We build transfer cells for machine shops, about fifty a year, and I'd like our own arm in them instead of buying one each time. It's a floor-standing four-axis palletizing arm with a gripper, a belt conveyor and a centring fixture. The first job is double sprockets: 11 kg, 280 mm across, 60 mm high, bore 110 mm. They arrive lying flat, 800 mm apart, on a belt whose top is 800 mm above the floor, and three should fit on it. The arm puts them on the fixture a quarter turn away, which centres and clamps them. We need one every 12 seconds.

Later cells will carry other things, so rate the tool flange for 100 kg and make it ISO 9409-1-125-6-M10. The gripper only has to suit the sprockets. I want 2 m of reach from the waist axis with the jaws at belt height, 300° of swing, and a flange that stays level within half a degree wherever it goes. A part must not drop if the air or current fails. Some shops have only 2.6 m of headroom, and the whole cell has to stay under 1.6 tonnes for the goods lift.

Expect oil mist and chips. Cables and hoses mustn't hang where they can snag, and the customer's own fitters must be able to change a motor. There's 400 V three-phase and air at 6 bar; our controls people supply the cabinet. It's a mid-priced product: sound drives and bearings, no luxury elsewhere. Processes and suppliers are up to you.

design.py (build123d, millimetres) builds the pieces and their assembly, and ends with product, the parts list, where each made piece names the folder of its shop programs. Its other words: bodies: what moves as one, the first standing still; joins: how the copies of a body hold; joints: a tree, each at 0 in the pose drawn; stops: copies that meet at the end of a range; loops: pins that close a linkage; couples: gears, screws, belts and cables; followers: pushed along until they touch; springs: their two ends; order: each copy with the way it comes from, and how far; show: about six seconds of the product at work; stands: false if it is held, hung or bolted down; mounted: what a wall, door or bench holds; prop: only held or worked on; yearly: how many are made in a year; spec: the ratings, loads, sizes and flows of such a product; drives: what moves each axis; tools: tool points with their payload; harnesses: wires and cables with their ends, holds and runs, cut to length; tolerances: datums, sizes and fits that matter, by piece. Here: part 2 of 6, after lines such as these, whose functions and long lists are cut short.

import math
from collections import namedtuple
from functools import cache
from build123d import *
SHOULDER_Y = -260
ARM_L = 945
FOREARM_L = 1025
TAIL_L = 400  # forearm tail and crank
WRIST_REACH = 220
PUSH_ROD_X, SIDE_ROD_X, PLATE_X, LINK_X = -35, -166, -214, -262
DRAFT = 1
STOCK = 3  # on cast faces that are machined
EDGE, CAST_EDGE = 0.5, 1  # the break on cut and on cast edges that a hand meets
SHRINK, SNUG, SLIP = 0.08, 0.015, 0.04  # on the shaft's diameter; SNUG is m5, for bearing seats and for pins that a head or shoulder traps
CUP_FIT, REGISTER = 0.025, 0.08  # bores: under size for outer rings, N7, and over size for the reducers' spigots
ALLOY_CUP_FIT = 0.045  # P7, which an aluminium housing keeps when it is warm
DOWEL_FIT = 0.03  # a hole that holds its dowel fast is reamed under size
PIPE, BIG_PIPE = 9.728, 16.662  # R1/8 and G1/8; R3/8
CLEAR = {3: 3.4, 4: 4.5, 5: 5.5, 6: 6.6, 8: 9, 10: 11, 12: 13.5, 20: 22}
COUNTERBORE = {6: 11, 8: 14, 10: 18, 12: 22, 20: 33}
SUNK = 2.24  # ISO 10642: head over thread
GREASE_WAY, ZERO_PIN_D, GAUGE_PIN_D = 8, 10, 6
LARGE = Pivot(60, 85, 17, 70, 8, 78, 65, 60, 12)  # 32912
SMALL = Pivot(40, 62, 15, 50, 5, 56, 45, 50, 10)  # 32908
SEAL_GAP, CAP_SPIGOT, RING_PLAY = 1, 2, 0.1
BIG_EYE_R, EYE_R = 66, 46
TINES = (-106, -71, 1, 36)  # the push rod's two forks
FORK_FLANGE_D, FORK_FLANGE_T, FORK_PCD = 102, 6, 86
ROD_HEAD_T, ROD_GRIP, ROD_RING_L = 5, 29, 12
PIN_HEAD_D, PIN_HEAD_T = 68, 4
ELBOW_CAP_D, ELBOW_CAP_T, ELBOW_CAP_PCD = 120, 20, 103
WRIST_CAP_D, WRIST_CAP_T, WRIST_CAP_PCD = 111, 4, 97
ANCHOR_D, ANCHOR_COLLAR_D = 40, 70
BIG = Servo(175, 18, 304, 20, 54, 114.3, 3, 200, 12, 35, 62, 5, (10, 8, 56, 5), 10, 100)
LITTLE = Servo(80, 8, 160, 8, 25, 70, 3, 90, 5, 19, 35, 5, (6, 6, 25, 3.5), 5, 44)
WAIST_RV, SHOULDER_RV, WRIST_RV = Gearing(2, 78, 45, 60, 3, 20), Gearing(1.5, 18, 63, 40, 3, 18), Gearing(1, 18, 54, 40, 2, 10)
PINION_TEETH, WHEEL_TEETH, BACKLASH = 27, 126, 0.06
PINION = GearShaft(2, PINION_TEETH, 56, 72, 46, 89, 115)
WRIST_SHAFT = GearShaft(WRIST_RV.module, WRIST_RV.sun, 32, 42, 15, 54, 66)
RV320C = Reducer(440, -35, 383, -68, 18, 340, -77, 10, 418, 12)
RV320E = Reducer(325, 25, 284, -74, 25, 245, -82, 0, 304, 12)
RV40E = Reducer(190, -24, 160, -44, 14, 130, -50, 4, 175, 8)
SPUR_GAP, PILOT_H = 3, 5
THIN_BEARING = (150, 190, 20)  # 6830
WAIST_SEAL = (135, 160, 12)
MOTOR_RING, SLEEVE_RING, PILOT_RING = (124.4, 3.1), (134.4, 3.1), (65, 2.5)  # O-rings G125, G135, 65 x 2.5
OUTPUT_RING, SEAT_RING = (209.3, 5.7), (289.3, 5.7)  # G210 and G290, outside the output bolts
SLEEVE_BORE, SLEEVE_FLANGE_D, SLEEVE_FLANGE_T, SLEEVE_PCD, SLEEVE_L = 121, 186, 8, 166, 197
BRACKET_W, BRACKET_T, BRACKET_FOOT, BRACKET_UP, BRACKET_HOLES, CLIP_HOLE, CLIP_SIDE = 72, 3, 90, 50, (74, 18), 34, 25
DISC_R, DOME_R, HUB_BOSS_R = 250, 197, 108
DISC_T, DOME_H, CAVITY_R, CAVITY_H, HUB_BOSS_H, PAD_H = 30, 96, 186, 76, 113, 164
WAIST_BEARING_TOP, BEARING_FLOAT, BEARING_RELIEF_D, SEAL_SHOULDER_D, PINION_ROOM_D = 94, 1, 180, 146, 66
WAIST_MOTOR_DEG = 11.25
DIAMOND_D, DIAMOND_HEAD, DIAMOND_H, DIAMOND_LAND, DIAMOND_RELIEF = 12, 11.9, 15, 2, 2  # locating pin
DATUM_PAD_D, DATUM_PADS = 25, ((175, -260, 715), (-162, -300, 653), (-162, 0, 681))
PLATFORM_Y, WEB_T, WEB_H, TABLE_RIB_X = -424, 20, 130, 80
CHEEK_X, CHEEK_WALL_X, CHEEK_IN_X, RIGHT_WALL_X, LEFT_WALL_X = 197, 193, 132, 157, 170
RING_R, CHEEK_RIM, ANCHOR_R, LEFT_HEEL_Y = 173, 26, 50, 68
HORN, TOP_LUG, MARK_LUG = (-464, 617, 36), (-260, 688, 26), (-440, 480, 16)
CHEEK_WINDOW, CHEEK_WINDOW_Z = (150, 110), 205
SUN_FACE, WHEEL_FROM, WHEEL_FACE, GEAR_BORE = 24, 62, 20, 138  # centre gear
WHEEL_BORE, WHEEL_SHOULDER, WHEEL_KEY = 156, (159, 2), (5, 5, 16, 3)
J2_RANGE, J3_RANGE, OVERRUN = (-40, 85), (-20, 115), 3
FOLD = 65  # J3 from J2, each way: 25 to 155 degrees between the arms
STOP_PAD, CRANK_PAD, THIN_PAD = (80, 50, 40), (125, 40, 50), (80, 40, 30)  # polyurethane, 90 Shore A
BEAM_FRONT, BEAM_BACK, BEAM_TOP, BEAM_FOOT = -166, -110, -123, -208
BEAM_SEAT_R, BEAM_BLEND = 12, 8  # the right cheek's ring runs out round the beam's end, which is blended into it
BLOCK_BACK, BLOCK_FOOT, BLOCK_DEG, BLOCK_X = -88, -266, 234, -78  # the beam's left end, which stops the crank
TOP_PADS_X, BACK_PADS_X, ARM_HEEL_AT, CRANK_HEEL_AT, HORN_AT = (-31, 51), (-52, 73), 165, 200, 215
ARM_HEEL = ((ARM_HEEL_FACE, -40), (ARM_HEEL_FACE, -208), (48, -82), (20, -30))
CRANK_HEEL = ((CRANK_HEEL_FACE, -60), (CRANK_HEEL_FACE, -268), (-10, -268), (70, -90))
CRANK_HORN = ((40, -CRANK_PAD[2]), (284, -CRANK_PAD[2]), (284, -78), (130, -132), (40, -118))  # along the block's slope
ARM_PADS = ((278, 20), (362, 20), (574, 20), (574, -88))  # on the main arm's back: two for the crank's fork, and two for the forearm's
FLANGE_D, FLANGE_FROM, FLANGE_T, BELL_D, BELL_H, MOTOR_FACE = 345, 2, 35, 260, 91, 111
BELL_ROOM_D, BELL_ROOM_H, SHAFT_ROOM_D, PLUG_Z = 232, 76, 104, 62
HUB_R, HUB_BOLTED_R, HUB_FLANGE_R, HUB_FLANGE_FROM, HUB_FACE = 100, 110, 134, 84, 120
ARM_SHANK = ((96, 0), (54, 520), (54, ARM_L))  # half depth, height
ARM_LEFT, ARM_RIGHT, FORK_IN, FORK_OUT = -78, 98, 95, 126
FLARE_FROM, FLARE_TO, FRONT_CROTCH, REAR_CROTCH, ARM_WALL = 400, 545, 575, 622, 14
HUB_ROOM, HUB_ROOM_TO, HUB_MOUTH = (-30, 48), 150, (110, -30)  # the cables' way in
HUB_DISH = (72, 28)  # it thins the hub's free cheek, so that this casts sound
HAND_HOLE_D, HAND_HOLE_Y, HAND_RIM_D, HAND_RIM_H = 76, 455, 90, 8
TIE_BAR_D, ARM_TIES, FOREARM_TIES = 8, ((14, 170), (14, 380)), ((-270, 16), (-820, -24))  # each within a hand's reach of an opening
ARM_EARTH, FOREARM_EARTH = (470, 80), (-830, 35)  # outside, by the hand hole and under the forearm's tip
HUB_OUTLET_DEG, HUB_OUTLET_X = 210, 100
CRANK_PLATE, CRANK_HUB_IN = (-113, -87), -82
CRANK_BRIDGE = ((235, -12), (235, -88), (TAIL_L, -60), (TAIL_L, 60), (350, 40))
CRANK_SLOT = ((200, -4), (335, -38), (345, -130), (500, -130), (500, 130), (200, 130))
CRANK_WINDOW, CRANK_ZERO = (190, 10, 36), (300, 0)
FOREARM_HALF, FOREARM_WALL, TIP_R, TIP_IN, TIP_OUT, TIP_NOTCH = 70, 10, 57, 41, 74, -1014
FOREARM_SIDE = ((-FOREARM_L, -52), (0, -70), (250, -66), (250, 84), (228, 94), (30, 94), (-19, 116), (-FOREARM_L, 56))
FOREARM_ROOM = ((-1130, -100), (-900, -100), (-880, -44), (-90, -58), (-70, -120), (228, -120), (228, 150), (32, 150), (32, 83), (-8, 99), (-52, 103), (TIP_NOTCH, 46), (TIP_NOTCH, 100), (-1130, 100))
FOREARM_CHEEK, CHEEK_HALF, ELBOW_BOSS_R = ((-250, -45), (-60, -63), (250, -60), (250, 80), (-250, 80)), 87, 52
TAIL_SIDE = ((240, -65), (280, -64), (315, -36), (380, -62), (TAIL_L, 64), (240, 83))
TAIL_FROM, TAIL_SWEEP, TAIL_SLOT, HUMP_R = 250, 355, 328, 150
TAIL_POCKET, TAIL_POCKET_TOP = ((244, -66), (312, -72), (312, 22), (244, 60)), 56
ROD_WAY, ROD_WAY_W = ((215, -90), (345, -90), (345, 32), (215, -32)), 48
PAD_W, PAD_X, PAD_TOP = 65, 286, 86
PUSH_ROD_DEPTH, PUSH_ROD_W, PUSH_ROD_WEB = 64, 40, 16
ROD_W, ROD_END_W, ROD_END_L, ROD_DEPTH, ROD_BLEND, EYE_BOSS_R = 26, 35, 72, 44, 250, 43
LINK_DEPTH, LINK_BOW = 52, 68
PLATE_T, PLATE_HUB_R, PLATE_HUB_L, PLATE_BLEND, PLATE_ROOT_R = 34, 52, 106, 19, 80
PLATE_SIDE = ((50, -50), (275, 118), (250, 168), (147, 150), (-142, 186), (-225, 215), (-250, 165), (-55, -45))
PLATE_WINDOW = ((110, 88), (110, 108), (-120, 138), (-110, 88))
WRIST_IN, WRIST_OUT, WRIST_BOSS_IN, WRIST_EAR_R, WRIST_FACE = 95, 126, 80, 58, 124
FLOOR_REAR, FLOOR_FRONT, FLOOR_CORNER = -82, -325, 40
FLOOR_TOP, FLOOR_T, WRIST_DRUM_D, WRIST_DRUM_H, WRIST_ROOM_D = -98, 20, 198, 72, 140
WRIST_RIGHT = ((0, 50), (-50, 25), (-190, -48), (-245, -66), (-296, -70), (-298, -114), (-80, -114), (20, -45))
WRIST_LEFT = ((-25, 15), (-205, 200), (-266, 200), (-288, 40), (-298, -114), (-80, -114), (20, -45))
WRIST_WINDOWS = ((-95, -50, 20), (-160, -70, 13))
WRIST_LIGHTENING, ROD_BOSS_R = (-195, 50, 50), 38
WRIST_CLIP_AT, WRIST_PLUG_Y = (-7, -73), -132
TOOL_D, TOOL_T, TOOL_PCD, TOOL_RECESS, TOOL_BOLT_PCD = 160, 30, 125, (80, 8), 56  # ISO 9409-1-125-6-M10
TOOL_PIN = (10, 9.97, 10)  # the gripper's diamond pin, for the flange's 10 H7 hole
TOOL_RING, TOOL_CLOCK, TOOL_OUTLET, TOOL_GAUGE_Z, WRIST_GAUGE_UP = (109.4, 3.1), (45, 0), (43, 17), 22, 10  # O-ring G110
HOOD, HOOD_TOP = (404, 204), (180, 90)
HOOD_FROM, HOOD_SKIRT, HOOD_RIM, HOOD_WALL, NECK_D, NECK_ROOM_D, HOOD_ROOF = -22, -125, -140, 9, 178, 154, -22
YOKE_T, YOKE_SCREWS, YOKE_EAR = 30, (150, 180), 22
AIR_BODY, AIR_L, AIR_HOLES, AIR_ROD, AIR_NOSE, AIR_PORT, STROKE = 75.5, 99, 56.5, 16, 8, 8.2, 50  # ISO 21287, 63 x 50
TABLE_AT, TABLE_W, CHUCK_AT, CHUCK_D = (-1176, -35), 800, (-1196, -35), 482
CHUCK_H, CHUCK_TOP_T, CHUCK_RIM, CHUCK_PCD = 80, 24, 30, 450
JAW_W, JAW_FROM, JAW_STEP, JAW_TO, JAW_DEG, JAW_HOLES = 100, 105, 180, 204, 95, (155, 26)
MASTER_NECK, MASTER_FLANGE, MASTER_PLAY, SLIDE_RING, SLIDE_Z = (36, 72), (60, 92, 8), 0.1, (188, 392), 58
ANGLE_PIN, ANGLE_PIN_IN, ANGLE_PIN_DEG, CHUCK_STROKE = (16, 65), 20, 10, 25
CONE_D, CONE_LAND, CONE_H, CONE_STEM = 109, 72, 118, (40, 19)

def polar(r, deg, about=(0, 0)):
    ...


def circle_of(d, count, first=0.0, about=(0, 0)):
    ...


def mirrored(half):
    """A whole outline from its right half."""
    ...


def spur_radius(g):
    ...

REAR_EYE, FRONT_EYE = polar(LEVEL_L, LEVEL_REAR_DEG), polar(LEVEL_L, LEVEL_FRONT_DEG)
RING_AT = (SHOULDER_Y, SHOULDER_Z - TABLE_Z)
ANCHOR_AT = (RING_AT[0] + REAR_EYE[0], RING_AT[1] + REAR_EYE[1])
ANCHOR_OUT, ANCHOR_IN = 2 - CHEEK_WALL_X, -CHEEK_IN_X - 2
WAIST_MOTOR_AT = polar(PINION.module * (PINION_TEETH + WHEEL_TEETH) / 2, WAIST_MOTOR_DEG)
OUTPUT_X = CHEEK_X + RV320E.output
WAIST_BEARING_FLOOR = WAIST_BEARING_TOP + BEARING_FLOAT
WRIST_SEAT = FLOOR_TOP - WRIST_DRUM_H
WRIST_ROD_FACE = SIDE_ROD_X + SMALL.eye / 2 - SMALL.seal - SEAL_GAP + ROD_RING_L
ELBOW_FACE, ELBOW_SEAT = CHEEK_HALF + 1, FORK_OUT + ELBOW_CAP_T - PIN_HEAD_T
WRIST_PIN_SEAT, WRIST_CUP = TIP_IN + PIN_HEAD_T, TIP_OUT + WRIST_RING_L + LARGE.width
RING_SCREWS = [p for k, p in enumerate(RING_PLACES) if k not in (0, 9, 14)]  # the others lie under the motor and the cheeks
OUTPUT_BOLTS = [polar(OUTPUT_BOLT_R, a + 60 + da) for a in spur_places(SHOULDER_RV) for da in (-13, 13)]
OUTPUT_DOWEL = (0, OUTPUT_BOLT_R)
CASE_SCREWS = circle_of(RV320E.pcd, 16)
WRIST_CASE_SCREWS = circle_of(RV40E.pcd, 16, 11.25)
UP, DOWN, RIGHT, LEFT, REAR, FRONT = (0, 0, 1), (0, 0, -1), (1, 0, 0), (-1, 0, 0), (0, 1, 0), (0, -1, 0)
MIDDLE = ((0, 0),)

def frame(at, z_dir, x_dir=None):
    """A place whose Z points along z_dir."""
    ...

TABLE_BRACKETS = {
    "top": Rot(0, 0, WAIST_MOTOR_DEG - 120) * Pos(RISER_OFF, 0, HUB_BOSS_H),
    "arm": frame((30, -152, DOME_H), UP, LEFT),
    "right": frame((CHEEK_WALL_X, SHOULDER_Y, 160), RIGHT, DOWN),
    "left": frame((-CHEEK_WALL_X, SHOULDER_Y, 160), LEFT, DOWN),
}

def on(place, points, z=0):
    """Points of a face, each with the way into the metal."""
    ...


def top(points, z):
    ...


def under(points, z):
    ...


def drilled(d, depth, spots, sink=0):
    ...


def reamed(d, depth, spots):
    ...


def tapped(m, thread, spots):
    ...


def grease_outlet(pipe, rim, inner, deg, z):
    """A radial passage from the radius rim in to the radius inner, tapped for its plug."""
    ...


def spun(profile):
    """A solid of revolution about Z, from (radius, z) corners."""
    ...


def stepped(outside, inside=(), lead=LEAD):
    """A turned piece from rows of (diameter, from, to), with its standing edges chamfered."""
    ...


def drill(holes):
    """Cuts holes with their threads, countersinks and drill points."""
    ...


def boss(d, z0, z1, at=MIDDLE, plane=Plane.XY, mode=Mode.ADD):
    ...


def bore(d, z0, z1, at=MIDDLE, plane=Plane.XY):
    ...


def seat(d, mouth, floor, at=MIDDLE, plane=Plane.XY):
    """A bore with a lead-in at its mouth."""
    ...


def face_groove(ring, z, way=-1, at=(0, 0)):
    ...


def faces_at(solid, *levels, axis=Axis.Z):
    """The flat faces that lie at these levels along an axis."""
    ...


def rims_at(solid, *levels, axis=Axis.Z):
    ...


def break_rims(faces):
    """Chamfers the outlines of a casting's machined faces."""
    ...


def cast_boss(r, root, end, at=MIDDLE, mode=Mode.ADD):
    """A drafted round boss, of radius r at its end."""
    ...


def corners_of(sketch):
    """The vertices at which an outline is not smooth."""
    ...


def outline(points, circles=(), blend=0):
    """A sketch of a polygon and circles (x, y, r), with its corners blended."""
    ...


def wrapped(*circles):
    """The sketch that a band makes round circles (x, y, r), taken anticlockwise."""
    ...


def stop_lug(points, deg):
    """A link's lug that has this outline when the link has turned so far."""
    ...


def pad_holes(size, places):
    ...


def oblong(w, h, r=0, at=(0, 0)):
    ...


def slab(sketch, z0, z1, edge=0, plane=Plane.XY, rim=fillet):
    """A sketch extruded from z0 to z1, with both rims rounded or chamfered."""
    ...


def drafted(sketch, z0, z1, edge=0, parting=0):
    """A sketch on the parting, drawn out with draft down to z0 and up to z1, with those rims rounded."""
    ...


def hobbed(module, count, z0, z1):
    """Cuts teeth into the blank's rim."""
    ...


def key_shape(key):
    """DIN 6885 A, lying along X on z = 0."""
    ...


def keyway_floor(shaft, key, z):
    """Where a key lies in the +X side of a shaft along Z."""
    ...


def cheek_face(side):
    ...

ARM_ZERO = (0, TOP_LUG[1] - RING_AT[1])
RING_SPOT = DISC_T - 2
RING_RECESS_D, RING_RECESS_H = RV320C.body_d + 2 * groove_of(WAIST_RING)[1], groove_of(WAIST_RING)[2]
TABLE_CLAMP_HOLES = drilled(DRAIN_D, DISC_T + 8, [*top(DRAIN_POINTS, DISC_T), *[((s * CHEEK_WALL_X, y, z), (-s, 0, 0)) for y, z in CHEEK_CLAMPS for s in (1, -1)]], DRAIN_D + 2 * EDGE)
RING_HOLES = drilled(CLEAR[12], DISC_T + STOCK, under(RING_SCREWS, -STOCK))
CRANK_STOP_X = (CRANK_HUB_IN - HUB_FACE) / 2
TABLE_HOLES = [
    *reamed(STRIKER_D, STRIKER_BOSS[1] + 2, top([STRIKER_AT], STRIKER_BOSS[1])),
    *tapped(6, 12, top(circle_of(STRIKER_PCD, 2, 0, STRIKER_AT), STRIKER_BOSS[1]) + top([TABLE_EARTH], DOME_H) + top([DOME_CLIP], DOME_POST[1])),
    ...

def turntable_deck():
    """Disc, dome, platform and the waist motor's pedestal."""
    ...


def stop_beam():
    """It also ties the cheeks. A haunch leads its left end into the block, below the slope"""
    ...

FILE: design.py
@cache
def turntable_cheeks():
    ring = (*RING_AT, RING_R)
    heel, toe = DISC_T - 10, PLATFORM_Y + 10
    with BuildSketch() as right:
        add(wrapped(ring, HORN, (toe, heel, 8), (SHOULDER_Y + RING_R - 8, heel, 8)))
        add(wrapped(TOP_LUG, (TOP_LUG[0], TOP_LUG[1] - 70, TOP_LUG[2] + 8)))
        fillet(corners_of(right), 8)
    beam_seat = [(RING_AT[0] + y, RING_AT[1] + z, BEAM_SEAT_R) for y, z in ((BEAM_FRONT, BEAM_FOOT), (BEAM_BACK, BEAM_FOOT), (BEAM_BACK, 0))]
    with BuildSketch() as inner_ring:
        add(wrapped((*RING_AT, RING_R - 6), MARK_LUG))
        add(wrapped(MARK_LUG, *beam_seat))
        fillet(corners_of(inner_ring), BEAM_SEAT_R)
    anchor = (*ANCHOR_AT, ANCHOR_R)
    left = [anchor, ring, (toe, heel, 8), (LEFT_HEEL_Y - 8, heel, 8)]
    with BuildSketch() as pocket:
        Polygon((toe + CHEEK_RIM, DISC_T + 6), (LEFT_HEEL_Y - CHEEK_RIM, DISC_T + 6), (ANCHOR_AT[0] + ANCHOR_R - CHEEK_RIM, ANCHOR_AT[1] - ANCHOR_R), (SHOULDER_Y, ANCHOR_AT[1]), (toe + CHEEK_RIM, RING_AT[1]), align=None)
        with Locations(RING_AT):
            Circle(RING_R, mode=Mode.SUBTRACT)
        fillet(corners_of(pocket), 12)
    with BuildPart() as cheeks:
        add(slab(wrapped(*left), -CHEEK_WALL_X, -CHEEK_IN_X, 5, Plane.YZ))
        add(slab(pocket.sketch, -LEFT_WALL_X, 0, 4, Plane.YZ, chamfer), mode=Mode.SUBTRACT)
        add(slab(right.sketch, RIGHT_WALL_X, CHEEK_WALL_X, 5, Plane.YZ))
        add(slab(inner_ring.sketch, CHEEK_IN_X + 1, RIGHT_WALL_X + 10, 3, Plane.YZ, chamfer))
        add(slab(oblong(CHEEK_RIM + 10, RING_AT[1] - heel, 8, (SHOULDER_Y + RING_R - CHEEK_RIM + 6, (RING_AT[1] + heel) / 2)), CHEEK_IN_X, RIGHT_WALL_X + 10, 3, Plane.YZ, chamfer))
        for side in (1, -1):
            boss(RV320E.flange_d + 8, side * (CHEEK_WALL_X - 6), side * (CHEEK_X + STOCK), [RING_AT], Plane.YZ)
            add(slab(oblong(WEB_T, -PLATFORM_Y - DOME_R + 30, at=(side * TABLE_RIB_X, (PLATFORM_Y - DOME_R + 40) / 2)), heel, DOME_H - 8, 5))
        for x, y, z in DATUM_PADS:
            boss(DATUM_PAD_D, z - 10, z, [(x, y)])
        add(slab(oblong(2 * (CHEEK_WALL_X - 10), WEB_T, at=(0, PLATFORM_Y + WEB_T / 2 + 4)), heel, WEB_H, 5))
        block = outline([(BEAM_FRONT, BLOCK_FOOT), (BLOCK_BACK, BLOCK_FOOT), *[(y, y * math.tan(math.radians(BLOCK_DEG))) for y in (BLOCK_BACK, BEAM_FRONT)]], blend=3)
        add([stop_beam(), slab(Pos(*RING_AT) * block, 10 - CHEEK_WALL_X, BLOCK_X, plane=Plane.YZ)])
        fillet(faces_at(cheeks, CHEEK_IN_X + 1, axis=Axis.X)[0].inner_wires()[0].edges(), BEAM_BLEND)
        add(slab(oblong(*CHEEK_WINDOW, 35, (SHOULDER_Y, CHEEK_WINDOW_Z)), -CHEEK_X, CHEEK_X, plane=Plane.YZ), mode=Mode.SUBTRACT)
        windows = [f.inner_wires().sort_by(Axis.Z)[0] for f in faces_at(cheeks, CHEEK_WALL_X, -CHEEK_WALL_X, axis=Axis.X)]
        fillet([e for window in windows for e in window.edges()], CAST_EDGE)
    return cheeks.part


@cache
def turntable_room():
    """The waist's gear case"""
    with BuildPart() as room:
        boss(2 * CAVITY_R, -STOCK, CAVITY_H)
        boss(PINION_ROOM_D - 2, CAVITY_H, PAD_H + STOCK, [WAIST_MOTOR_AT])
        boss(SEAL_SHOULDER_D, CAVITY_H, PAD_H + STOCK)
    return room.part


def bracket_seat():
    return oblong(BRACKET_FOOT, BRACKET_W + 4, 9, (BRACKET_HOLES[0], 0))


def datum_pads(table):
    return [f for f in faces_at(table, *(z for _, _, z in DATUM_PADS)) if f.area < DATUM_PAD_D ** 2]


@cache
def make_turntable():
    with BuildPart() as table:
        add(turntable_deck())
        add(turntable_cheeks())
        break_rims(faces_at(table, 0) + datum_pads(table))
        add(turntable_room(), mode=Mode.SUBTRACT)
        seat(RV320C.body_d + REGISTER, RING_RECESS_H, RV320C.above + 2)
        bore(RING_RECESS_D, 0, RING_RECESS_H)
        seat(THIN_BEARING[1], CAVITY_H, WAIST_BEARING_FLOOR)
        bore(BEARING_RELIEF_D, CAVITY_H, WAIST_BEARING_FLOOR + 1)
        add(Pos(*WAIST_MOTOR_AT) * Rot(0, 0, WAIST_MOTOR_DEG) * slab(oblong(BIG.frame + 2, BIG.frame + 2), PAD_H, PAD_H + 2 * STOCK), mode=Mode.SUBTRACT)
        seat(BIG.pilot, PAD_H, PAD_H - PILOT_H, [WAIST_MOTOR_AT])
        face_groove(MOTOR_RING, PAD_H, at=WAIST_MOTOR_AT)
        bore(WAIST_SEAL[1], HUB_BOSS_H - WAIST_SEAL[2], PAD_H)
        add(TABLE_BRACKETS["top"] * slab(bracket_seat(), 0, 2 * STOCK), mode=Mode.SUBTRACT)
        for side in (1, -1):
            plane = Plane(cheek_face(side))
            bore(2 * RING_R, 0, 2 * STOCK, plane=plane)
            seat(RV320E.body_d + REGISTER, 0, CHEEK_IN_X - CHEEK_X - 2, plane=plane)
        bore(ANCHOR_COLLAR_D + 2, -CHEEK_X, ANCHOR_OUT, [ANCHOR_AT], Plane.YZ)
        bore(SMALL.track + 4, ANCHOR_IN, -CHEEK_IN_X + 1, [ANCHOR_AT], Plane.YZ)
        bore(COUNTERBORE[12] - 2, RING_SPOT, DISC_T + 1, RING_SCREWS)
        drill(RING_HOLES + TABLE_CLAMP_HOLES + TABLE_HOLES)
    return table.part


# ======== Shoulder motor flange

FLANGE_BOLT_HOLES = drilled(CLEAR[12], FLANGE_T, top(CASE_SCREWS, FLANGE_T + STOCK))
FLANGE_MOTOR_HOLES = tapped(12, 20, top(circle_of(BIG.circle, 4, 45), MOTOR_FACE))
FLANGE_PLUG_HOLES = tapped(PIPE, 18, [((0, s * (BELL_D / 2 + 1), PLUG_Z), (0, -s, 0)) for s in (1, -1)])


@cache
def motor_flange_body():
    with BuildPart() as body:
        cast_boss(BELL_D / 2 - 1, FLANGE_T, BELL_H)
        fillet(body.edges().group_by(Axis.Z)[-1], 6)
        cast_boss(FLANGE_D / 2 - 1, FLANGE_FROM, FLANGE_T + STOCK)
        add(drafted(oblong(BIG.frame, BIG.frame, 12), BELL_H - 1, MOTOR_FACE + STOCK, parting=BELL_H - 1))
        cast_boss(RV320E.flange_d / 2 - STOCK - 1, FLANGE_FROM, RV320E.flange_t - STOCK, mode=Mode.SUBTRACT)
        cast_boss(BELL_ROOM_D / 2, FLANGE_FROM, BELL_ROOM_H, mode=Mode.SUBTRACT)
        fillet([e for e in body.edges() if abs(e.center().Z - BELL_ROOM_H) < 0.01], 6)
        cast_boss(SHAFT_ROOM_D / 2, BELL_ROOM_H, MOTOR_FACE + STOCK, mode=Mode.SUBTRACT)
    return body.part


@cache
def make_motor_flange():
    """It centres the sun gear. The motor's pilot runs right through, so that it is bored with the reducer's register."""
    with BuildPart() as flange:
        add(motor_flange_body())
        split(bisect_by=Plane.XY.offset(MOTOR_FACE), keep=Keep.BOTTOM)
        chamfer(rims_at(flange, FLANGE_FROM, MOTOR_FACE), EDGE)
        seat(RV320E.flange_d, FLANGE_FROM, RV320E.flange_t)
        seat(BIG.pilot, MOTOR_FACE, BELL_ROOM_H - 1)
        face_groove(MOTOR_RING, MOTOR_FACE)
        bore(COUNTERBORE[12], FLANGE_T, FLANGE_T + STOCK, CASE_SCREWS)
        drill(FLANGE_BOLT_HOLES + FLANGE_MOTOR_HOLES + FLANGE_PLUG_HOLES)
    return flange.part


# ======== Main arm

def tie_holes(points, z0, z1, edge=0):
    d = TIE_BAR_D + 0.1
    return drilled(d, 52, top(points, z1) + under(points, z0), d + 2 * edge if edge else 0)


def arm_half(y):
    """Half the main arm's depth at this height."""
    (root, _), (neck, neck_y), _ = ARM_SHANK
    return root + (neck - root) * min(y / neck_y, 1)


def drafted_rim(at, along, z):
    """A place on the drafted rim of a link, to the right of the way along it."""
    along, lean = Vector(along).normalized(), math.tan(math.radians(DRAFT))
    out = Vector(along.Y, -along.X)
    return frame(Vector(*at, z) - out * abs(z) * lean, out + Vector(0, 0, math.copysign(lean, z)), tuple(along))


def arm_back(y, z):
    """A place on the rear wall of the main arm, with its X up the arm."""
    return drafted_rim((arm_half(y), y), (arm_half(y + 1) - arm_half(y), 1), z)


def hub_outlet(side):
    return grease_outlet(PIPE, HUB_FLANGE_R, spur_radius(SHOULDER_RV), HUB_OUTLET_DEG, side * HUB_OUTLET_X)


def hub_holes(side):
    """In a hub's face on its reducer: the clocking pin's hole, and the way out for the grease."""
    face = top if side > 0 else under
    return [*reamed(DIAMOND_D, DIAMOND_H + 1, face([OUTPUT_DOWEL], side * OUTPUT_X)), *hub_outlet(side),
            *drilled(GREASE_WAY, OUTPUT_X - HUB_OUTLET_X, face([polar(spur_radius(SHOULDER_RV), HUB_OUTLET_DEG)], side * OUTPUT_X))]


ELBOW = ((0, ARM_L),)
ELBOW_CAP_SCREWS = circle_of(ELBOW_CAP_PCD, 6)
ARM_CLAMPS = ((0, ARM_L - 110),)
ARM_PAD_PLACES, ARM_EARTH_PLACE = [arm_back(*at) for at in ARM_PADS], arm_back(*ARM_EARTH)
ARM_TIE_HOLES = tie_holes(ARM_TIES, ARM_LEFT, ARM_RIGHT) + tie_holes(ARM_CLAMPS, -FORK_OUT, FORK_OUT)
ARM_HOLES = [
    *tapped(20, 32, top(OUTPUT_BOLTS, OUTPUT_X)),
    *hub_holes(1),
    *reamed(ZERO_PIN_D, 14, top([ARM_ZERO], ARM_RIGHT)),
    *tapped(6, ARM_WALL + 3, on(ARM_EARTH_PLACE, MIDDLE)),
    *pad_holes(THIN_PAD, ARM_PAD_PLACES),
    *tapped(6, 14, top(circle_of(ELBOW_CAP_PCD, 6, 0, ELBOW[0]), FORK_OUT) + under(circle_of(ELBOW_CAP_PCD, 6, 0, ELBOW[0]), -FORK_OUT)),
]


def across(points, blend):
    """A link's outline seen from the rear, as (Y, Z), drawn right through it."""
    return slab(outline(points, blend=blend), -200, 200, plane=Plane.YZ)


def side_edges(solid):
    """The edges where a link's sides meet its drafted rim."""
    sides = [e for f in solid.faces() if abs(f.normal_at().Z) > 0.2 for e in f.edges()]
    return [e for e in sides if sum(e.is_same(other) for other in sides) == 1]


@cache
def main_arm_body():
    low, high, out = -2 * HUB_R, ARM_L + 2 * HUB_R, FORK_OUT - 1
    with BuildSketch() as shank:
        add(outline(mirrored(ARM_SHANK), [(0, 0, HUB_R), (*ELBOW[0], BIG_EYE_R + 1)], 50))
        fillet([v for v in shank.vertices() if abs(v.Y - ARM_SHANK[1][1]) < 1], 200)
    with BuildPart() as body:
        add(drafted(shank.sketch, -FORK_OUT - 5, FORK_OUT + 5))
        add(across([(low, ARM_LEFT), (FLARE_FROM, ARM_LEFT), (FLARE_TO, -out), (high, -out), (high, out), (FLARE_TO, out), (FLARE_FROM, ARM_RIGHT), (low, ARM_RIGHT)], 80), mode=Mode.INTERSECT)
        fillet(side_edges(body.part), 5)
        boss(HAND_RIM_D, 0, arm_half(HAND_HOLE_Y) + HAND_RIM_H, [(HAND_HOLE_Y, 0)], Plane.YZ)
        cast_boss(HUB_FLANGE_R - 1, HUB_FLANGE_FROM, HUB_FACE)
        cast_boss(HUB_BOLTED_R, HUB_FLANGE_FROM, HUB_ROOM[1])
        for inner, outer in zip(HUB_ROOM, (ARM_LEFT + 1, ARM_RIGHT - 1)):
            add(drafted(stop_lug(ARM_HEEL, J2_RANGE[0] - OVERRUN), inner, outer, 2, inner))
        cast_boss(HUB_DISH[0], ARM_LEFT, ARM_LEFT + HUB_DISH[1], mode=Mode.SUBTRACT)
        for side in (1, -1):
            cast_boss(ELBOW_CAP_D / 2 + 1, side * (out - 8), side * (FORK_OUT + STOCK), ELBOW)
    return body.part


@cache
def main_arm_room():
    """The cable way from the open hub to the fork."""
    (root, _), (_, neck_y), _ = ARM_SHANK
    wall = lambda side, *heights: [(side * (arm_half(y) - ARM_WALL), y) for y in heights]
    low, high, wide = -HUB_BOLTED_R - 45, ARM_L + BIG_EYE_R + 45, HUB_BOLTED_R + 45
    front, rear = HUB_MOUTH
    side = [(wide, low), (wide, rear), *wall(1, rear, neck_y, REAR_CROTCH), (root + 15, REAR_CROTCH), (root + 15, high),
            (-root - 15, high), (-root - 15, FRONT_CROTCH), *wall(-1, FRONT_CROTCH, neck_y, front), (-wide, front), (-wide, low)]
    left, right = ARM_LEFT + ARM_WALL + 2, ARM_RIGHT - ARM_WALL - 2
    plan = [(low - 50, HUB_ROOM[0]), (HUB_ROOM_TO - 80, HUB_ROOM[0]), (HUB_ROOM_TO, left), (FLARE_FROM, left), (FLARE_TO + 40, -FORK_IN), (high + 50, -FORK_IN), (high + 50, FORK_IN), (FLARE_TO + 40, FORK_IN), (FLARE_FROM, right), (HUB_ROOM_TO, HUB_ROOM[1]), (low - 50, HUB_ROOM[1])]
    with BuildPart() as room:
        add(drafted(outline(side, blend=6), -FORK_OUT, FORK_OUT))
        add(across(plan, 0), mode=Mode.INTERSECT)
        boss(HAND_HOLE_D, 0, root + 15, [(HAND_HOLE_Y, 0)], Plane.YZ)
    return room.part


@cache
def make_main_arm():
    with BuildPart() as arm:
        add(main_arm_body())
        add(main_arm_room(), mode=Mode.SUBTRACT)
        seat(RV320E.carrier_d + REGISTER, HUB_FACE, OUTPUT_X)
        face_groove(OUTPUT_RING, OUTPUT_X)
        for side in (1, -1):
            bore(2 * BIG_EYE_R, side * FORK_OUT, side * (FORK_OUT + 2 * STOCK), ELBOW)
            seat(LARGE.outer, side * FORK_OUT, side * (FORK_IN - 2), ELBOW)
        break_rims(faces_at(arm, FORK_OUT, -FORK_OUT))
        drill(ARM_TIE_HOLES + ARM_HOLES)
    return arm.part


# ======== Crank and forearm, with the same fork for the push rod

TAIL = ((TAIL_L, 0),)
TIP = ((-FOREARM_L, 0),)
FORK_SEAT = TINES[0] + FORK_FLANGE_T
FORK_SCREW_HOLES = tapped(6, 14, under(circle_of(FORK_PCD, 4, 45, TAIL[0]), FORK_SEAT))
CRANK_BOLT_HOLES = tapped(20, OUTPUT_X + CRANK_HUB_IN + 6, under(OUTPUT_BOLTS, -OUTPUT_X))
CRANK_PARTING = sum(CRANK_PLATE) / 2
HORN_TURN = J3_RANGE[1] + OVERRUN - BLOCK_DEG
HORN_PADS = [Rot(0, 0, -HORN_TURN) * frame((HORN_AT, -CRANK_PAD[2], CRANK_STOP_X), REAR)]
CRANK_HOLES = [*CRANK_BOLT_HOLES, *FORK_SCREW_HOLES, *hub_holes(-1), *reamed(ZERO_PIN_D, 14, under([CRANK_ZERO], CRANK_PLATE[0])), *pad_holes(CRANK_PAD, HORN_PADS)]


def crank_bridge():
    """It is flat where it meets the pads on the main arm's back"""
    reach, height = THIN_PAD[2] - (TINES[2] - CRANK_PARTING) * math.tan(math.radians(DRAFT)), ARM_SHANK[1][1]
    with BuildSketch() as side:
        add(outline(CRANK_BRIDGE, [(*TAIL[0], BIG_EYE_R + 1)]))
        add(Rot(0, 0, -FOLD - OVERRUN) * outline([(0, 0), *[(arm_half(y) + reach, y) for y in (0, height)], (0, height)]), mode=Mode.SUBTRACT)
        fillet(corners_of(side), 14)
    return side.sketch


@cache
def crank_body():
    with BuildPart() as body:
        add(drafted(wrapped((0, 0, HUB_FLANGE_R - 4), (*TAIL[0], BIG_EYE_R + 2)), *CRANK_PLATE, 5, CRANK_PARTING))
        add(spun([(0, -HUB_FACE), (HUB_FLANGE_R - 1, -HUB_FACE), (HUB_FLANGE_R, CRANK_PARTING), (HUB_FLANGE_R - 1, CRANK_HUB_IN), (0, CRANK_HUB_IN)]))
        for lug, deg in ((CRANK_HEEL, J3_RANGE[0] - OVERRUN), (CRANK_HORN, HORN_TURN)):
            add(drafted(stop_lug(lug, deg), -HUB_FACE, CRANK_HUB_IN, 2, CRANK_PARTING))
        add(drafted(crank_bridge(), CRANK_PARTING, TINES[3], 4, CRANK_PARTING))
        add(slab(outline(CRANK_SLOT, blend=10), TINES[1], TINES[2]), mode=Mode.SUBTRACT)
        for z in CRANK_PLATE:
            cast_boss(CRANK_WINDOW[2], z, CRANK_PARTING, [CRANK_WINDOW[:2]], Mode.SUBTRACT)
    return body.part


@cache
def make_crank():
    with BuildPart() as crank:
        add(crank_body())
        seat(RV320E.carrier_d + REGISTER, -HUB_FACE, -OUTPUT_X)
        face_groove(OUTPUT_RING, -OUTPUT_X, 1)
        bore(FORK_FLANGE_D + 1, CRANK_PLATE[0] - 1, FORK_SEAT, TAIL)
        seat(LARGE.track, FORK_SEAT, TINES[3] + 1, TAIL)
        drill(CRANK_HOLES)
    return crank.part


FOREARM_CLAMPS = ((190, 0),)
FOREARM_TIE_HOLES = tie_holes(FOREARM_TIES, -FOREARM_HALF, FOREARM_HALF, EDGE) + tie_holes(FOREARM_CLAMPS, -CHEEK_HALF, CHEEK_HALF, EDGE)
BELLY = Vector(FOREARM_SIDE[1]) - Vector(FOREARM_SIDE[0])
FOREARM_EARTH_PLACE = drafted_rim((FOREARM_EARTH[0], FOREARM_SIDE[1][1] + FOREARM_EARTH[0] * BELLY.Y / BELLY.X), BELLY, FOREARM_EARTH[1])
FOREARM_HOLES = FORK_SCREW_HOLES + tapped(6, FOREARM_WALL + 3, on(FOREARM_EARTH_PLACE, MIDDLE))
PANEL, PANEL_X, PANEL_H = (450, 70, 26), -463, 5


@cache
def forearm_tail():
    """It swings to the left, so that crank and push rod pass the waist motor."""
    end = TAIL_L + 2 * BIG_EYE_R
    with BuildPart() as tail:
        add(drafted(outline(TAIL_SIDE, [(*TAIL[0], BIG_EYE_R)]), TINES[0] - 5, CHEEK_HALF + 5))
        with BuildSketch(Plane.XZ):
            with BuildLine():
                Polyline((TAIL_FROM, CHEEK_HALF - 1), (TAIL_FROM - 20, CHEEK_HALF - 1), (TAIL_FROM - 20, 1 - CHEEK_HALF), (TAIL_FROM, 1 - CHEEK_HALF))
                TangentArc((TAIL_FROM, 1 - CHEEK_HALF), (TAIL_SWEEP, TINES[0]), tangent=(1, 0))
                Polyline((TAIL_SWEEP, TINES[0]), (end, TINES[0]), (end, TINES[3]), (TAIL_SWEEP, TINES[3]))
                TangentArc((TAIL_SWEEP, TINES[3]), (TAIL_FROM, CHEEK_HALF - 1), tangent=(-1, 0))
            make_face()
        extrude(amount=2 * BIG_EYE_R, both=True, mode=Mode.INTERSECT)
    return tail.part

def forearm_top():
    """The plane of the forearm's top, at the middle of its panel."""
    (x0, y0), (x1, y1) = FOREARM_SIDE[-2:]
    slope = (y0 - y1) / (x0 - x1)
    return Plane(origin=(PANEL_X, y0 + slope * (PANEL_X - x0), 0), x_dir=(1, slope, 0), z_dir=(-slope, 1, 0))


@cache
def forearm_body():
    with BuildSketch() as beam:
        add(outline(FOREARM_SIDE))
        fillet(beam.vertices().sort_by(Axis.Y)[-1], HUMP_R)
    with BuildPart() as body:
        add(drafted(beam.sketch, -FOREARM_HALF, FOREARM_HALF, 3))
        for side in (1, -1):
            cast_boss(TIP_R - 2, 0, side * (TIP_OUT + STOCK), TIP)
            cast_boss(ELBOW_BOSS_R, 0, side * (ELBOW_FACE + STOCK))
        add(drafted(outline(FOREARM_CHEEK, blend=8), -CHEEK_HALF, CHEEK_HALF, 3))
        add(forearm_tail())
        add(slab(oblong(PAD_W, PAD_W, 2, (PAD_X, 0)), -PAD_TOP, 0, plane=Plane.XZ))
        with BuildPart():
            add(Pos(0, PANEL_H) * drafted(outline(FOREARM_SIDE), -FOREARM_HALF, FOREARM_HALF))
            add(slab(oblong(*PANEL), -PANEL_H, 2 * PANEL_H, plane=forearm_top()), mode=Mode.INTERSECT)
    return body.part


@cache
def forearm_room():
    """The hollow beam, its window behind the elbow and the notch at its tip. A hub runs across it, and holds both of the elbow's bearings."""
    inner, tip, rear = FOREARM_HALF - FOREARM_WALL, -FOREARM_L, TAIL_FROM
    half = [(tip - 150, TIP_IN), (tip + 60, TIP_IN), (tip + 160, inner), (rear, inner)]
    with BuildPart() as room:
        add(drafted(outline(FOREARM_ROOM, blend=4), -FOREARM_HALF, FOREARM_HALF))
        add(slab(outline([*half, *[(x, -z) for x, z in half[::-1]]]), -200, 200, plane=Plane.XZ), mode=Mode.INTERSECT)
        add(slab(outline(TAIL_POCKET, blend=8), -TAIL_POCKET_TOP, 100, 6, Plane.XZ))
        bore(2 * ELBOW_BOSS_R, -FOREARM_HALF, FOREARM_HALF)
    return room.part


def tail_slot():
    """The fork, and the way under it that the push rod swings into when the arm folds."""
    with BuildPart() as slot:
        add(slab(oblong(200, TINES[2] - TINES[1], 10, (TAIL_SLOT + 100, PUSH_ROD_X)), -100, 100, plane=Plane.XZ))
        add(slab(outline(ROD_WAY), PUSH_ROD_X - ROD_WAY_W / 2, PUSH_ROD_X + ROD_WAY_W / 2))
    return slot.part


@cache
def make_forearm():
    with BuildPart() as forearm:
        add(forearm_body())
        add([forearm_room(), tail_slot()], mode=Mode.SUBTRACT)
        bearing_eye(LARGE, 2 * ELBOW_FACE, ELBOW_BOSS_R, MIDDLE, ALLOY_CUP_FIT)
        for side in (1, -1):
            bore(2 * TIP_R + 6, side * TIP_OUT, side * (TIP_OUT + 2 * STOCK), TIP)
        bore(FORK_FLANGE_D + 1, TINES[0] - 1, FORK_SEAT, TAIL)
        seat(LARGE.track, FORK_SEAT, TINES[1] + 1, TAIL)
        seat(LARGE.track, TINES[3], TINES[1], TAIL)
        break_rims(faces_at(forearm, TIP_OUT, -TIP_OUT))
        for side in (1, -1):
            bore(PIN_HEAD_D + 1, 0, side * WRIST_PIN_SEAT, TIP)
            seat(LARGE.bore, side * TIP_OUT, 0, TIP)
        drill(FOREARM_TIE_HOLES + FOREARM_HOLES)
    return forearm.part


# ======== Rods and elbow plate

def eye_floor(size, width):
    """From an eye's middle to the shoulders that its cups seat on."""
    return width / 2 - size.seal - SEAL_GAP - size.width


def bearing_eye(size, width, r, at, tight=CUP_FIT):
    for side in (1, -1):
        bore(2 * r + 6, side * width / 2, side * (width / 2 + 2 * STOCK), at)
        seat(size.outer - tight, side * width / 2, side * eye_floor(size, width), at)
    bore(size.shoulder, -width / 2, width / 2, at)


def rod_ends(length):
    return (0, 0), (length, 0)


def clamping_holes(length, inset, y=0):
    return drilled(CLEAR[8], LARGE.eye, top([(inset, y), (length - inset, y)], LARGE.eye / 2))


PUSH_ROD_HOLES, SIDE_ROD_HOLES, LINK_HOLES = clamping_holes(ARM_L, 160), clamping_holes(FOREARM_L, 125), clamping_holes(ARM_L, 125, -32)


def dog_bone(length, depth, r, blend):
    return outline([(0, -depth / 2), (length, -depth / 2), (length, depth / 2), (0, depth / 2)], [(0, 0, r), (length, 0, r)], blend)


@cache
def push_rod_body():
    with BuildPart() as eye:
        for side in (1, -1):
            cast_boss(BIG_EYE_R - 2, 0, side * (LARGE.eye / 2 + STOCK))
        fillet(eye.edges().group_by(Axis.Z)[0] + eye.edges().group_by(Axis.Z)[-1], 7)
    flute = oblong(ARM_L - 4 * BIG_EYE_R, PUSH_ROD_DEPTH - 26, 18, (ARM_L / 2, 0))
    with BuildPart() as body:
        add(drafted(dog_bone(ARM_L, PUSH_ROD_DEPTH, BIG_EYE_R - 6, 80), -PUSH_ROD_W / 2, PUSH_ROD_W / 2, 4))
        add([Pos(*at) * eye.part for at in rod_ends(ARM_L)])
        add(drafted(flute, PUSH_ROD_WEB / 2, PUSH_ROD_W / 2, 5, PUSH_ROD_W / 2), mode=Mode.SUBTRACT)
        add(drafted(flute, -PUSH_ROD_W / 2, -PUSH_ROD_WEB / 2, 5, -PUSH_ROD_W / 2), mode=Mode.SUBTRACT)
    return body.part


@cache
def make_push_rod():
    with BuildPart() as rod:
        add(push_rod_body())
        bearing_eye(LARGE, LARGE.eye, BIG_EYE_R, rod_ends(ARM_L))
        drill(PUSH_ROD_HOLES)
    return rod.part


def small_eye_bosses(length):
    for side in (1, -1):
        cast_boss(EYE_BOSS_R, 0, side * (SMALL.eye / 2 + STOCK), rod_ends(length))


@cache
def side_rod_body():
    half = [(-2 * EYE_R, ROD_END_W / 2), (ROD_END_L, ROD_END_W / 2), (ROD_END_L + 25, ROD_W / 2)]
    half += [(FOREARM_L - x, z) for x, z in half[::-1]]
    with BuildPart() as body:
        add(drafted(dog_bone(FOREARM_L, ROD_DEPTH, EYE_R, ROD_BLEND), -ROD_END_W, ROD_END_W))
        add(slab(outline([*half, *[(x, -z) for x, z in half[::-1]]], blend=15), -2 * EYE_R, 2 * EYE_R, plane=Plane.XZ), mode=Mode.INTERSECT)
        fillet(side_edges(body.part), 3)
        small_eye_bosses(FOREARM_L)
    return body.part


@cache
def make_side_rod():
    with BuildPart() as rod:
        add(side_rod_body())
        bearing_eye(SMALL, SMALL.eye, EYE_R, rod_ends(FOREARM_L))
        break_rims(faces_at(rod, SMALL.eye / 2, -SMALL.eye / 2))
        drill(SIDE_ROD_HOLES)
    return rod.part


@cache
def curved_link_body():
    """The lower levelling rod, bowed to the rear so that it clears the motor flange."""
    with BuildSketch() as side:
        with BuildLine():
            for y in (-LINK_DEPTH / 2, LINK_DEPTH / 2):
                ThreePointArc((0, y), (ARM_L / 2, y - LINK_BOW), (ARM_L, y))
            for x in (0, ARM_L):
                Line((x, -LINK_DEPTH / 2), (x, LINK_DEPTH / 2))
        make_face()
        with Locations(Pos(0, 0), Pos(ARM_L, 0) * Rot(0, 0, 180)):
            Circle(EYE_R)
        fillet(corners_of(side), 120)
    with BuildPart() as body:
        add(drafted(side.sketch, -ROD_W / 2, ROD_W / 2, 4))
        small_eye_bosses(ARM_L)
    return body.part


@cache
def make_curved_link():
    with BuildPart() as link:
        add(curved_link_body())
        bearing_eye(SMALL, SMALL.eye, EYE_R, rod_ends(ARM_L))
        break_rims(faces_at(link, SMALL.eye / 2, -SMALL.eye / 2))
        drill(LINK_HOLES)
    return link.part


PLATE_PINS = ((REAR_EYE, 1), (FRONT_EYE, -1))  # each with the side that its head lies on


@cache
def elbow_plate_body():
    web, end = PLATE_T / 2 - 1, PLATE_HUB_L / 2 + STOCK
    with BuildPart() as hub:
        with BuildSketch(Plane.XZ) as section:
            half = [(PLATE_ROOT_R - 6, web), (PLATE_HUB_R + 1, web), (PLATE_HUB_R, end), (0, end)]
            Polygon(*half, *[(r, -z) for r, z in half[::-1]], align=None)
            fillet([v for v in section.vertices() if abs(v.X - PLATE_HUB_R - 1) < 0.01], PLATE_BLEND)
        revolve(axis=Axis.Z)
    window = outline(PLATE_WINDOW, blend=9)
    with BuildPart() as body:
        add(drafted(outline(PLATE_SIDE, [(0, 0, PLATE_ROOT_R), (*REAR_EYE, EYE_R), (*FRONT_EYE, EYE_R)], 30), -web, web, 3))
        add([drafted(window, 0, web, parting=web), drafted(window, -web, 0, parting=-web)], mode=Mode.SUBTRACT)
        fillet([e for f in faces_at(body, web, -web) for e in f.inner_wires()[0].edges()], CAST_EDGE)
        add(hub.part)
        for side in (1, -1):
            cast_boss(EYE_BOSS_R - 3, 0, side * (PLATE_T / 2 + STOCK), [REAR_EYE, FRONT_EYE])
    return body.part


@cache
def make_elbow_plate():
    with BuildPart() as plate:
        add(elbow_plate_body())
        bearing_eye(LARGE, PLATE_HUB_L, PLATE_HUB_R, MIDDLE)
        for at, head in PLATE_PINS:
            for side in (1, -1):
                bore(2 * EYE_R, side * PLATE_T / 2, side * PLATE_T, [at])
            seat(SMALL.track + 1, head * PLATE_T / 2, head * (PLATE_T / 2 - ROD_HEAD_T), [at])
            seat(SMALL.bore, head * (PLATE_T / 2 - ROD_HEAD_T), -head * PLATE_T, [at])
        break_rims(faces_at(plate, PLATE_HUB_L / 2, -PLATE_HUB_L / 2, PLATE_T / 2, -PLATE_T / 2))
    return plate.part


# ======== Wrist housing

WRIST_AXIS = Plane(origin=(-WRIST_REACH, 0, 0), x_dir=UP, z_dir=REAR)  # J4, with its Z upward
WRIST_SEAT_HOLES = tapped(8, 20, on(WRIST_AXIS.location * Rot(180, 0, 0), WRIST_CASE_SCREWS, -WRIST_SEAT))
WRIST_TOP_HOLES = tapped(5, 12, on(WRIST_AXIS.location, circle_of(LITTLE.circle, 4, 45), FLOOR_TOP))
WRIST_CLIP_POINTS = [(x, WRIST_REACH + FLOOR_REAR - 16) for x in WRIST_CLIP_AT]
WRIST_CLIP_HOLES = tapped(6, FLOOR_T + 3, on(WRIST_AXIS.location, WRIST_CLIP_POINTS, FLOOR_TOP + 1))
WRIST_PLUG_HOLES = tapped(PIPE, (WRIST_DRUM_D - WRIST_ROOM_D) / 2 + 2, [((-WRIST_REACH + s * WRIST_DRUM_D / 2, WRIST_PLUG_Y, 0), (-s, 0, 0)) for s in (1, -1)])
WRIST_CAP_HOLES = tapped(5, 12, top(circle_of(WRIST_CAP_PCD, 6), WRIST_FACE) + under(circle_of(WRIST_CAP_PCD, 6), -WRIST_FACE))
WRIST_GAUGE_HOLE = reamed(GAUGE_PIN_D, 10, [((-WRIST_REACH - WRIST_DRUM_D / 2, WRIST_SEAT + WRIST_GAUGE_UP, 0), RIGHT)])  # a gauge with two pins finds J4's zero, here and in the tool flange


@cache
def wrist_body():
    ear = (0, 0, WRIST_EAR_R)
    with BuildSketch(Plane.XZ) as floor:
        with Locations(((FLOOR_REAR + FLOOR_FRONT) / 2, 0)):
            Rectangle(FLOOR_REAR - FLOOR_FRONT, 2 * WRIST_FACE - 4)
        fillet(floor.vertices().group_by(Axis.X)[0], FLOOR_CORNER)
    with BuildSketch() as left:
        add(outline(WRIST_LEFT, [ear, (*FRONT_EYE, EYE_R)], 14))
        fillet(left.vertices().sort_by_distance(WRIST_LEFT[3])[0], 100)
    with BuildPart() as shelf:
        extrude(Pos(0, FLOOR_TOP + 1, 0) * floor.sketch, FLOOR_T + 1, dir=FRONT)
        fillet(rims_at(shelf, FLOOR_TOP + 1, FLOOR_TOP - FLOOR_T, axis=Axis.Y), CAST_EDGE)
    with BuildPart() as body:
        add(drafted(outline(WRIST_RIGHT, [ear], 14), WRIST_IN, WRIST_FACE - 1, 3, WRIST_IN))
        add(drafted(left.sketch, 1 - WRIST_FACE, -WRIST_IN, 3, -WRIST_IN))
        for x, y, r in (*WRIST_WINDOWS, WRIST_LIGHTENING):
            for side in (1, -1):
                cast_boss(r, side * WRIST_OUT, side * WRIST_IN, [(x, y)], Mode.SUBTRACT)
        windows = [e for f in faces_at(body, WRIST_FACE - 1, 1 - WRIST_FACE, WRIST_IN, -WRIST_IN) for window in f.inner_wires() for e in window.edges()]
        fillet(rims_at(body, WRIST_IN, -WRIST_IN) + windows, CAST_EDGE)
        add(shelf.part)
        boss(WRIST_DRUM_D, WRIST_SEAT - STOCK, FLOOR_TOP - 5, plane=WRIST_AXIS)
        bore(WRIST_ROOM_D, WRIST_SEAT - STOCK, FLOOR_TOP - FLOOR_T, plane=WRIST_AXIS)
        bore(WRIST_SHAFT.hub + 10, WRIST_SEAT, FLOOR_TOP + 1, plane=WRIST_AXIS)
        for side in (1, -1):
            cast_boss(WRIST_EAR_R - 2, side * (WRIST_IN + 5), side * WRIST_BOSS_IN)
            cast_boss(WRIST_EAR_R - 2, side * (WRIST_FACE - 8), side * (WRIST_FACE + STOCK))
        cast_boss(ROD_BOSS_R, -WRIST_IN - 5, WRIST_ROD_FACE - STOCK, [FRONT_EYE])
        fillet(rims_at(body, WRIST_BOSS_IN, -WRIST_BOSS_IN), CAST_EDGE)
    return body.part


def motor_pad():
    return oblong(LITTLE.frame + 2, LITTLE.frame + 2, LITTLE.corner + 1)


@cache
def make_wrist_housing():
    with BuildPart() as wrist:
        add(wrist_body())
        bore(WRIST_DRUM_D + 2, WRIST_SEAT - 2 * STOCK, WRIST_SEAT, plane=WRIST_AXIS)
        seat(RV40E.body_d, WRIST_SEAT, WRIST_SEAT + RV40E.above + 2, plane=WRIST_AXIS)
        add(slab(motor_pad(), FLOOR_TOP, FLOOR_TOP + 2, plane=WRIST_AXIS), mode=Mode.SUBTRACT)
        seat(LITTLE.pilot, FLOOR_TOP, FLOOR_TOP - PILOT_H, plane=WRIST_AXIS)
        for side in (1, -1):
            bore(2 * WRIST_EAR_R + 4, side * WRIST_FACE, side * (WRIST_FACE + 2 * STOCK))
            seat(LARGE.outer, side * WRIST_FACE, side * (WRIST_BOSS_IN - 1))
        bore(2 * EYE_R, WRIST_ROD_FACE - 2 * STOCK, WRIST_ROD_FACE, [FRONT_EYE])
        seat(SMALL.track + 1, -WRIST_IN, WRIST_ROD_FACE + ROD_GRIP, [FRONT_EYE])
        seat(SMALL.bore, WRIST_ROD_FACE + ROD_GRIP, WRIST_ROD_FACE - 1, [FRONT_EYE])
        break_rims(faces_at(wrist, WRIST_FACE, -WRIST_FACE, WRIST_ROD_FACE) + faces_at(wrist, WRIST_SEAT, axis=Axis.Y))
        drill(WRIST_SEAT_HOLES + WRIST_TOP_HOLES + WRIST_CLIP_HOLES + WRIST_PLUG_HOLES + WRIST_CAP_HOLES + WRIST_GAUGE_HOLE)
    return wrist.part


# ======== Gripper base

TOOL_SCREWS, TOOL_DOWEL = circle_of(TOOL_PCD, 6), (0, -TOOL_PCD / 2)
HOOD_SCREWS = [(x, y) for x, y in TOOL_SCREWS if abs(y) > YOKE_T]  # the four that a driver reaches past the yoke, jaws and springs
AIR_SCREWS, AIR_SCREW_SEAT = circle_of(AIR_HOLES * math.sqrt(2), 4, 45), -9
YOKE_POINTS = [(s * x, 0) for x in YOKE_SCREWS for s in (1, -1)]
HOSE_HOLE_D, HOSE_HOLE_Z = 22, -42
HOOD_TOP_HOLES = [*drilled(CLEAR[10], 4 - HOOD_ROOF, top(HOOD_SCREWS, 0)), *drilled(CLEAR[8], 4 - HOOD_ROOF, top(AIR_SCREWS, 0)), *reamed(TOOL_PIN[0] - DOWEL_FIT, TOOL_PIN[2] + 1, top([TOOL_DOWEL], 0))]
HOOD_YOKE_HOLES = tapped(10, 20, under(YOKE_POINTS, HOOD_RIM))
HOOD_HOSE_HOLE = drilled(HOSE_HOLE_D, 20, [((0, NECK_D / 2 + 3, HOSE_HOLE_Z), FRONT)])
HOOD_VENT_D, HOOD_RELIEF = 24, (52, 5)


def frustum(rows):
    """A hip roof through rows of (length, width, z)."""
    with BuildPart() as roof:
        for length, width, z in rows:
            with BuildSketch(Plane.XY.offset(z)):
                Rectangle(length, width)
        loft(ruled=True)
    return roof.part


@cache
def gripper_base_room():
    rim, inset = HOOD_RIM - STOCK, 2 * HOOD_WALL
    with BuildPart() as room:
        add(frustum([(HOOD[0] - inset, HOOD[1] - inset, rim), (HOOD[0] - inset - 2, HOOD[1] - inset - 2, HOOD_SKIRT - 3), (HOOD_TOP[0] - inset, HOOD_TOP[1] - inset, HOOD_FROM - 8)]))
        cast_boss(NECK_ROOM_D / 2, HOOD_SKIRT, HOOD_ROOF - STOCK)
        cast_boss(HOOD_VENT_D / 2, HOOD_ROOF - STOCK, PILOT_H)
        cast_boss(HOOD_RELIEF[0] / 2, HOOD_ROOF - STOCK, HOOD_ROOF + HOOD_RELIEF[1])
        cast_boss(HOOD_RELIEF[0] / 2, PILOT_H, -HOOD_RELIEF[1])
        for side in (1, -1):  # pads for the yoke
            add(drafted(oblong(100, YOKE_T + 10, 8, (side * (YOKE_SCREWS[0] + 32), 0)), rim, 0), mode=Mode.SUBTRACT)
    return room.part


@cache
def gripper_base_body():
    with BuildPart() as body:
        add(frustum([(*HOOD, HOOD_RIM - STOCK), (HOOD[0] - 1, HOOD[1] - 1, HOOD_SKIRT), (*HOOD_TOP, HOOD_FROM)]))
        cast_boss(NECK_D / 2, HOOD_SKIRT, PILOT_H - 1)
        add(gripper_base_room(), mode=Mode.SUBTRACT)
    return body.part


@cache
def make_gripper_base():
    with BuildPart() as hood:
        add(gripper_base_body())
        split(bisect_by=Plane.XY.offset(HOOD_RIM))
        chamfer(rims_at(hood, HOOD_RIM), EDGE)
        seat(TOOL_D, PILOT_H - 1, 0)
        bore(NECK_ROOM_D - 6, HOOD_ROOF - 2 * STOCK, HOOD_ROOF)
        bore(COUNTERBORE[8], AIR_SCREW_SEAT, 0, AIR_SCREWS)
        drill(HOOD_TOP_HOLES + HOOD_YOKE_HOLES + HOOD_HOSE_HOLE)
    return hood.part


# ======== Chuck body of the fixture

JAW_PLACES = [Rot(0, 0, JAW_DEG + 120 * k) for k in range(3)]
JAW_POINTS = [(JAW_HOLES[0], s * JAW_HOLES[1]) for s in (1, -1)]
CHUCK_SCREWS = circle_of(CHUCK_PCD, 4)
JAW_STROKE = CHUCK_STROKE * math.tan(math.radians(ANGLE_PIN_DEG))
CHUCK_HOLES = tapped(12, 24, under(CHUCK_SCREWS, 0))


@cache
def chuck_body():
    with BuildPart() as body:
        cast_boss(CHUCK_D / 2 - 2, -STOCK, CHUCK_H + STOCK)
        cast_boss(CHUCK_D / 2 - CHUCK_RIM - 2, -STOCK, CHUCK_H - CHUCK_TOP_T, mode=Mode.SUBTRACT)
        fillet([e for e in body.edges() if abs(e.center().Z - CHUCK_H + CHUCK_TOP_T) < 0.01], 10)
        cast_boss(CONE_STEM[0] / 2 - STOCK - 1, CHUCK_H - CHUCK_TOP_T, CHUCK_H + STOCK, mode=Mode.SUBTRACT)
    return body.part


def jaw_way():
    """The slot that a master jaw slides in."""
    travel = math.ceil(JAW_STROKE)
    return oblong(MASTER_NECK[0] + travel + 2, MASTER_NECK[1], 8.5, (JAW_HOLES[0] - travel / 2, 0))


@cache
def make_chuck():
    with BuildPart() as chuck:
        add(chuck_body())
        boss(CHUCK_D + 10, 0, CHUCK_H, mode=Mode.INTERSECT)
        chamfer(rims_at(chuck, 0, CHUCK_H), EDGE)
        seat(CONE_STEM[0], CHUCK_H, 0)
        add(stepped([(SLIDE_RING[1], 0, SLIDE_Z)], [(SLIDE_RING[0], 0, SLIDE_Z)], 0), mode=Mode.SUBTRACT)
        add([place * slab(jaw_way(), 0, CHUCK_H) for place in JAW_PLACES], mode=Mode.SUBTRACT)
        drill(CHUCK_HOLES)
    return chuck.part


# ======== Waist: sleeve, gears and stops

SLEEVE_HOLES = drilled(CLEAR[6], SLEEVE_FLANGE_T + 1, top(circle_of(SLEEVE_PCD, 4, 45), SLEEVE_FLANGE_T), SUNK * 6)


@cache
def cable_sleeve_blank():
    return stepped([(SLEEVE_FLANGE_D - 0.1, 0, SLEEVE_FLANGE_T), (WAIST_SEAL[0], SLEEVE_FLANGE_T, SLEEVE_L)], [(SLEEVE_BORE, 0, SLEEVE_L)], 1.5)


@cache
def make_cable_sleeve():
    with BuildPart() as sleeve:
        add(cable_sleeve_blank())
        face_groove(SLEEVE_RING, 0, 1)
        drill(SLEEVE_HOLES)
    return sleeve.part


GEAR_JOURNAL_D = THIN_BEARING[0] + 2 * SNUG  # m5
SUN_FROM, SUN_TO, WHEEL_TO = THIN_BEARING[2], THIN_BEARING[2] + SUN_FACE, WHEEL_FROM + WHEEL_FACE
CENTRE_GEAR_L = WAIST_BEARING_TOP - RV320C.top + THIN_BEARING[2]
GEAR_FOOT_D = THIN_BEARING[0] - SLIP  # it slides by hand into the reducer's own bearing, which can't be backed for pressing
WHEEL_SEAT_D = WHEEL_BORE + SHRINK
WHEEL_KEY_PLACE = keyway_floor(WHEEL_BORE, WHEEL_KEY, WHEEL_FROM + WHEEL_FACE / 2)


@cache
def centre_gear_blank():
    journal, upper, shoulder = GEAR_JOURNAL_D, CENTRE_GEAR_L - THIN_BEARING[2], WHEEL_FROM - WHEEL_SHOULDER[1]
    return stepped([(GEAR_FOOT_D, 0, SUN_FROM), (WAIST_RV.module * (WAIST_RV.sun + 2), SUN_FROM, SUN_TO), (journal - 1, SUN_TO, shoulder), (WHEEL_SHOULDER[0], shoulder, WHEEL_FROM),
                    (WHEEL_SEAT_D, WHEEL_FROM, upper), (journal, upper, CENTRE_GEAR_L)], [(GEAR_BORE, 0, CENTRE_GEAR_L)], 0.5)


@cache
def make_centre_gear():
    with BuildPart() as gear:
        add(centre_gear_blank())
        hobbed(WAIST_RV.module, WAIST_RV.sun, SUN_FROM, SUN_TO)
        add(WHEEL_KEY_PLACE * key_shape(WHEEL_KEY), mode=Mode.SUBTRACT)
    return gear.part


@cache
def centre_wheel_blank():
    return stepped([(PINION.module * (WHEEL_TEETH + 2), WHEEL_FROM, WHEEL_TO)], [(WHEEL_BORE, WHEEL_FROM, WHEEL_TO)], 0.5)


@cache
def make_centre_wheel():
    """Keyed and shrunk onto the centre gear once both are hobbed."""
    with BuildPart() as wheel:
        add(centre_wheel_blank())
        hobbed(PINION.module, WHEEL_TEETH, WHEEL_FROM, WHEEL_TO)
        with Locations((0, 0, WHEEL_FROM)):
            Box(keyway_top(WHEEL_BORE, WHEEL_KEY), WHEEL_KEY[0], WHEEL_FACE, align=(Align.MIN, Align.CENTER, Align.MIN), mode=Mode.SUBTRACT)
    return wheel.part


def keyway_top(shaft, key):
    """From the axis to the floor of a hub's keyway, DIN 6885."""
    return shaft / 2 - key[3] + key[1] + 0.3
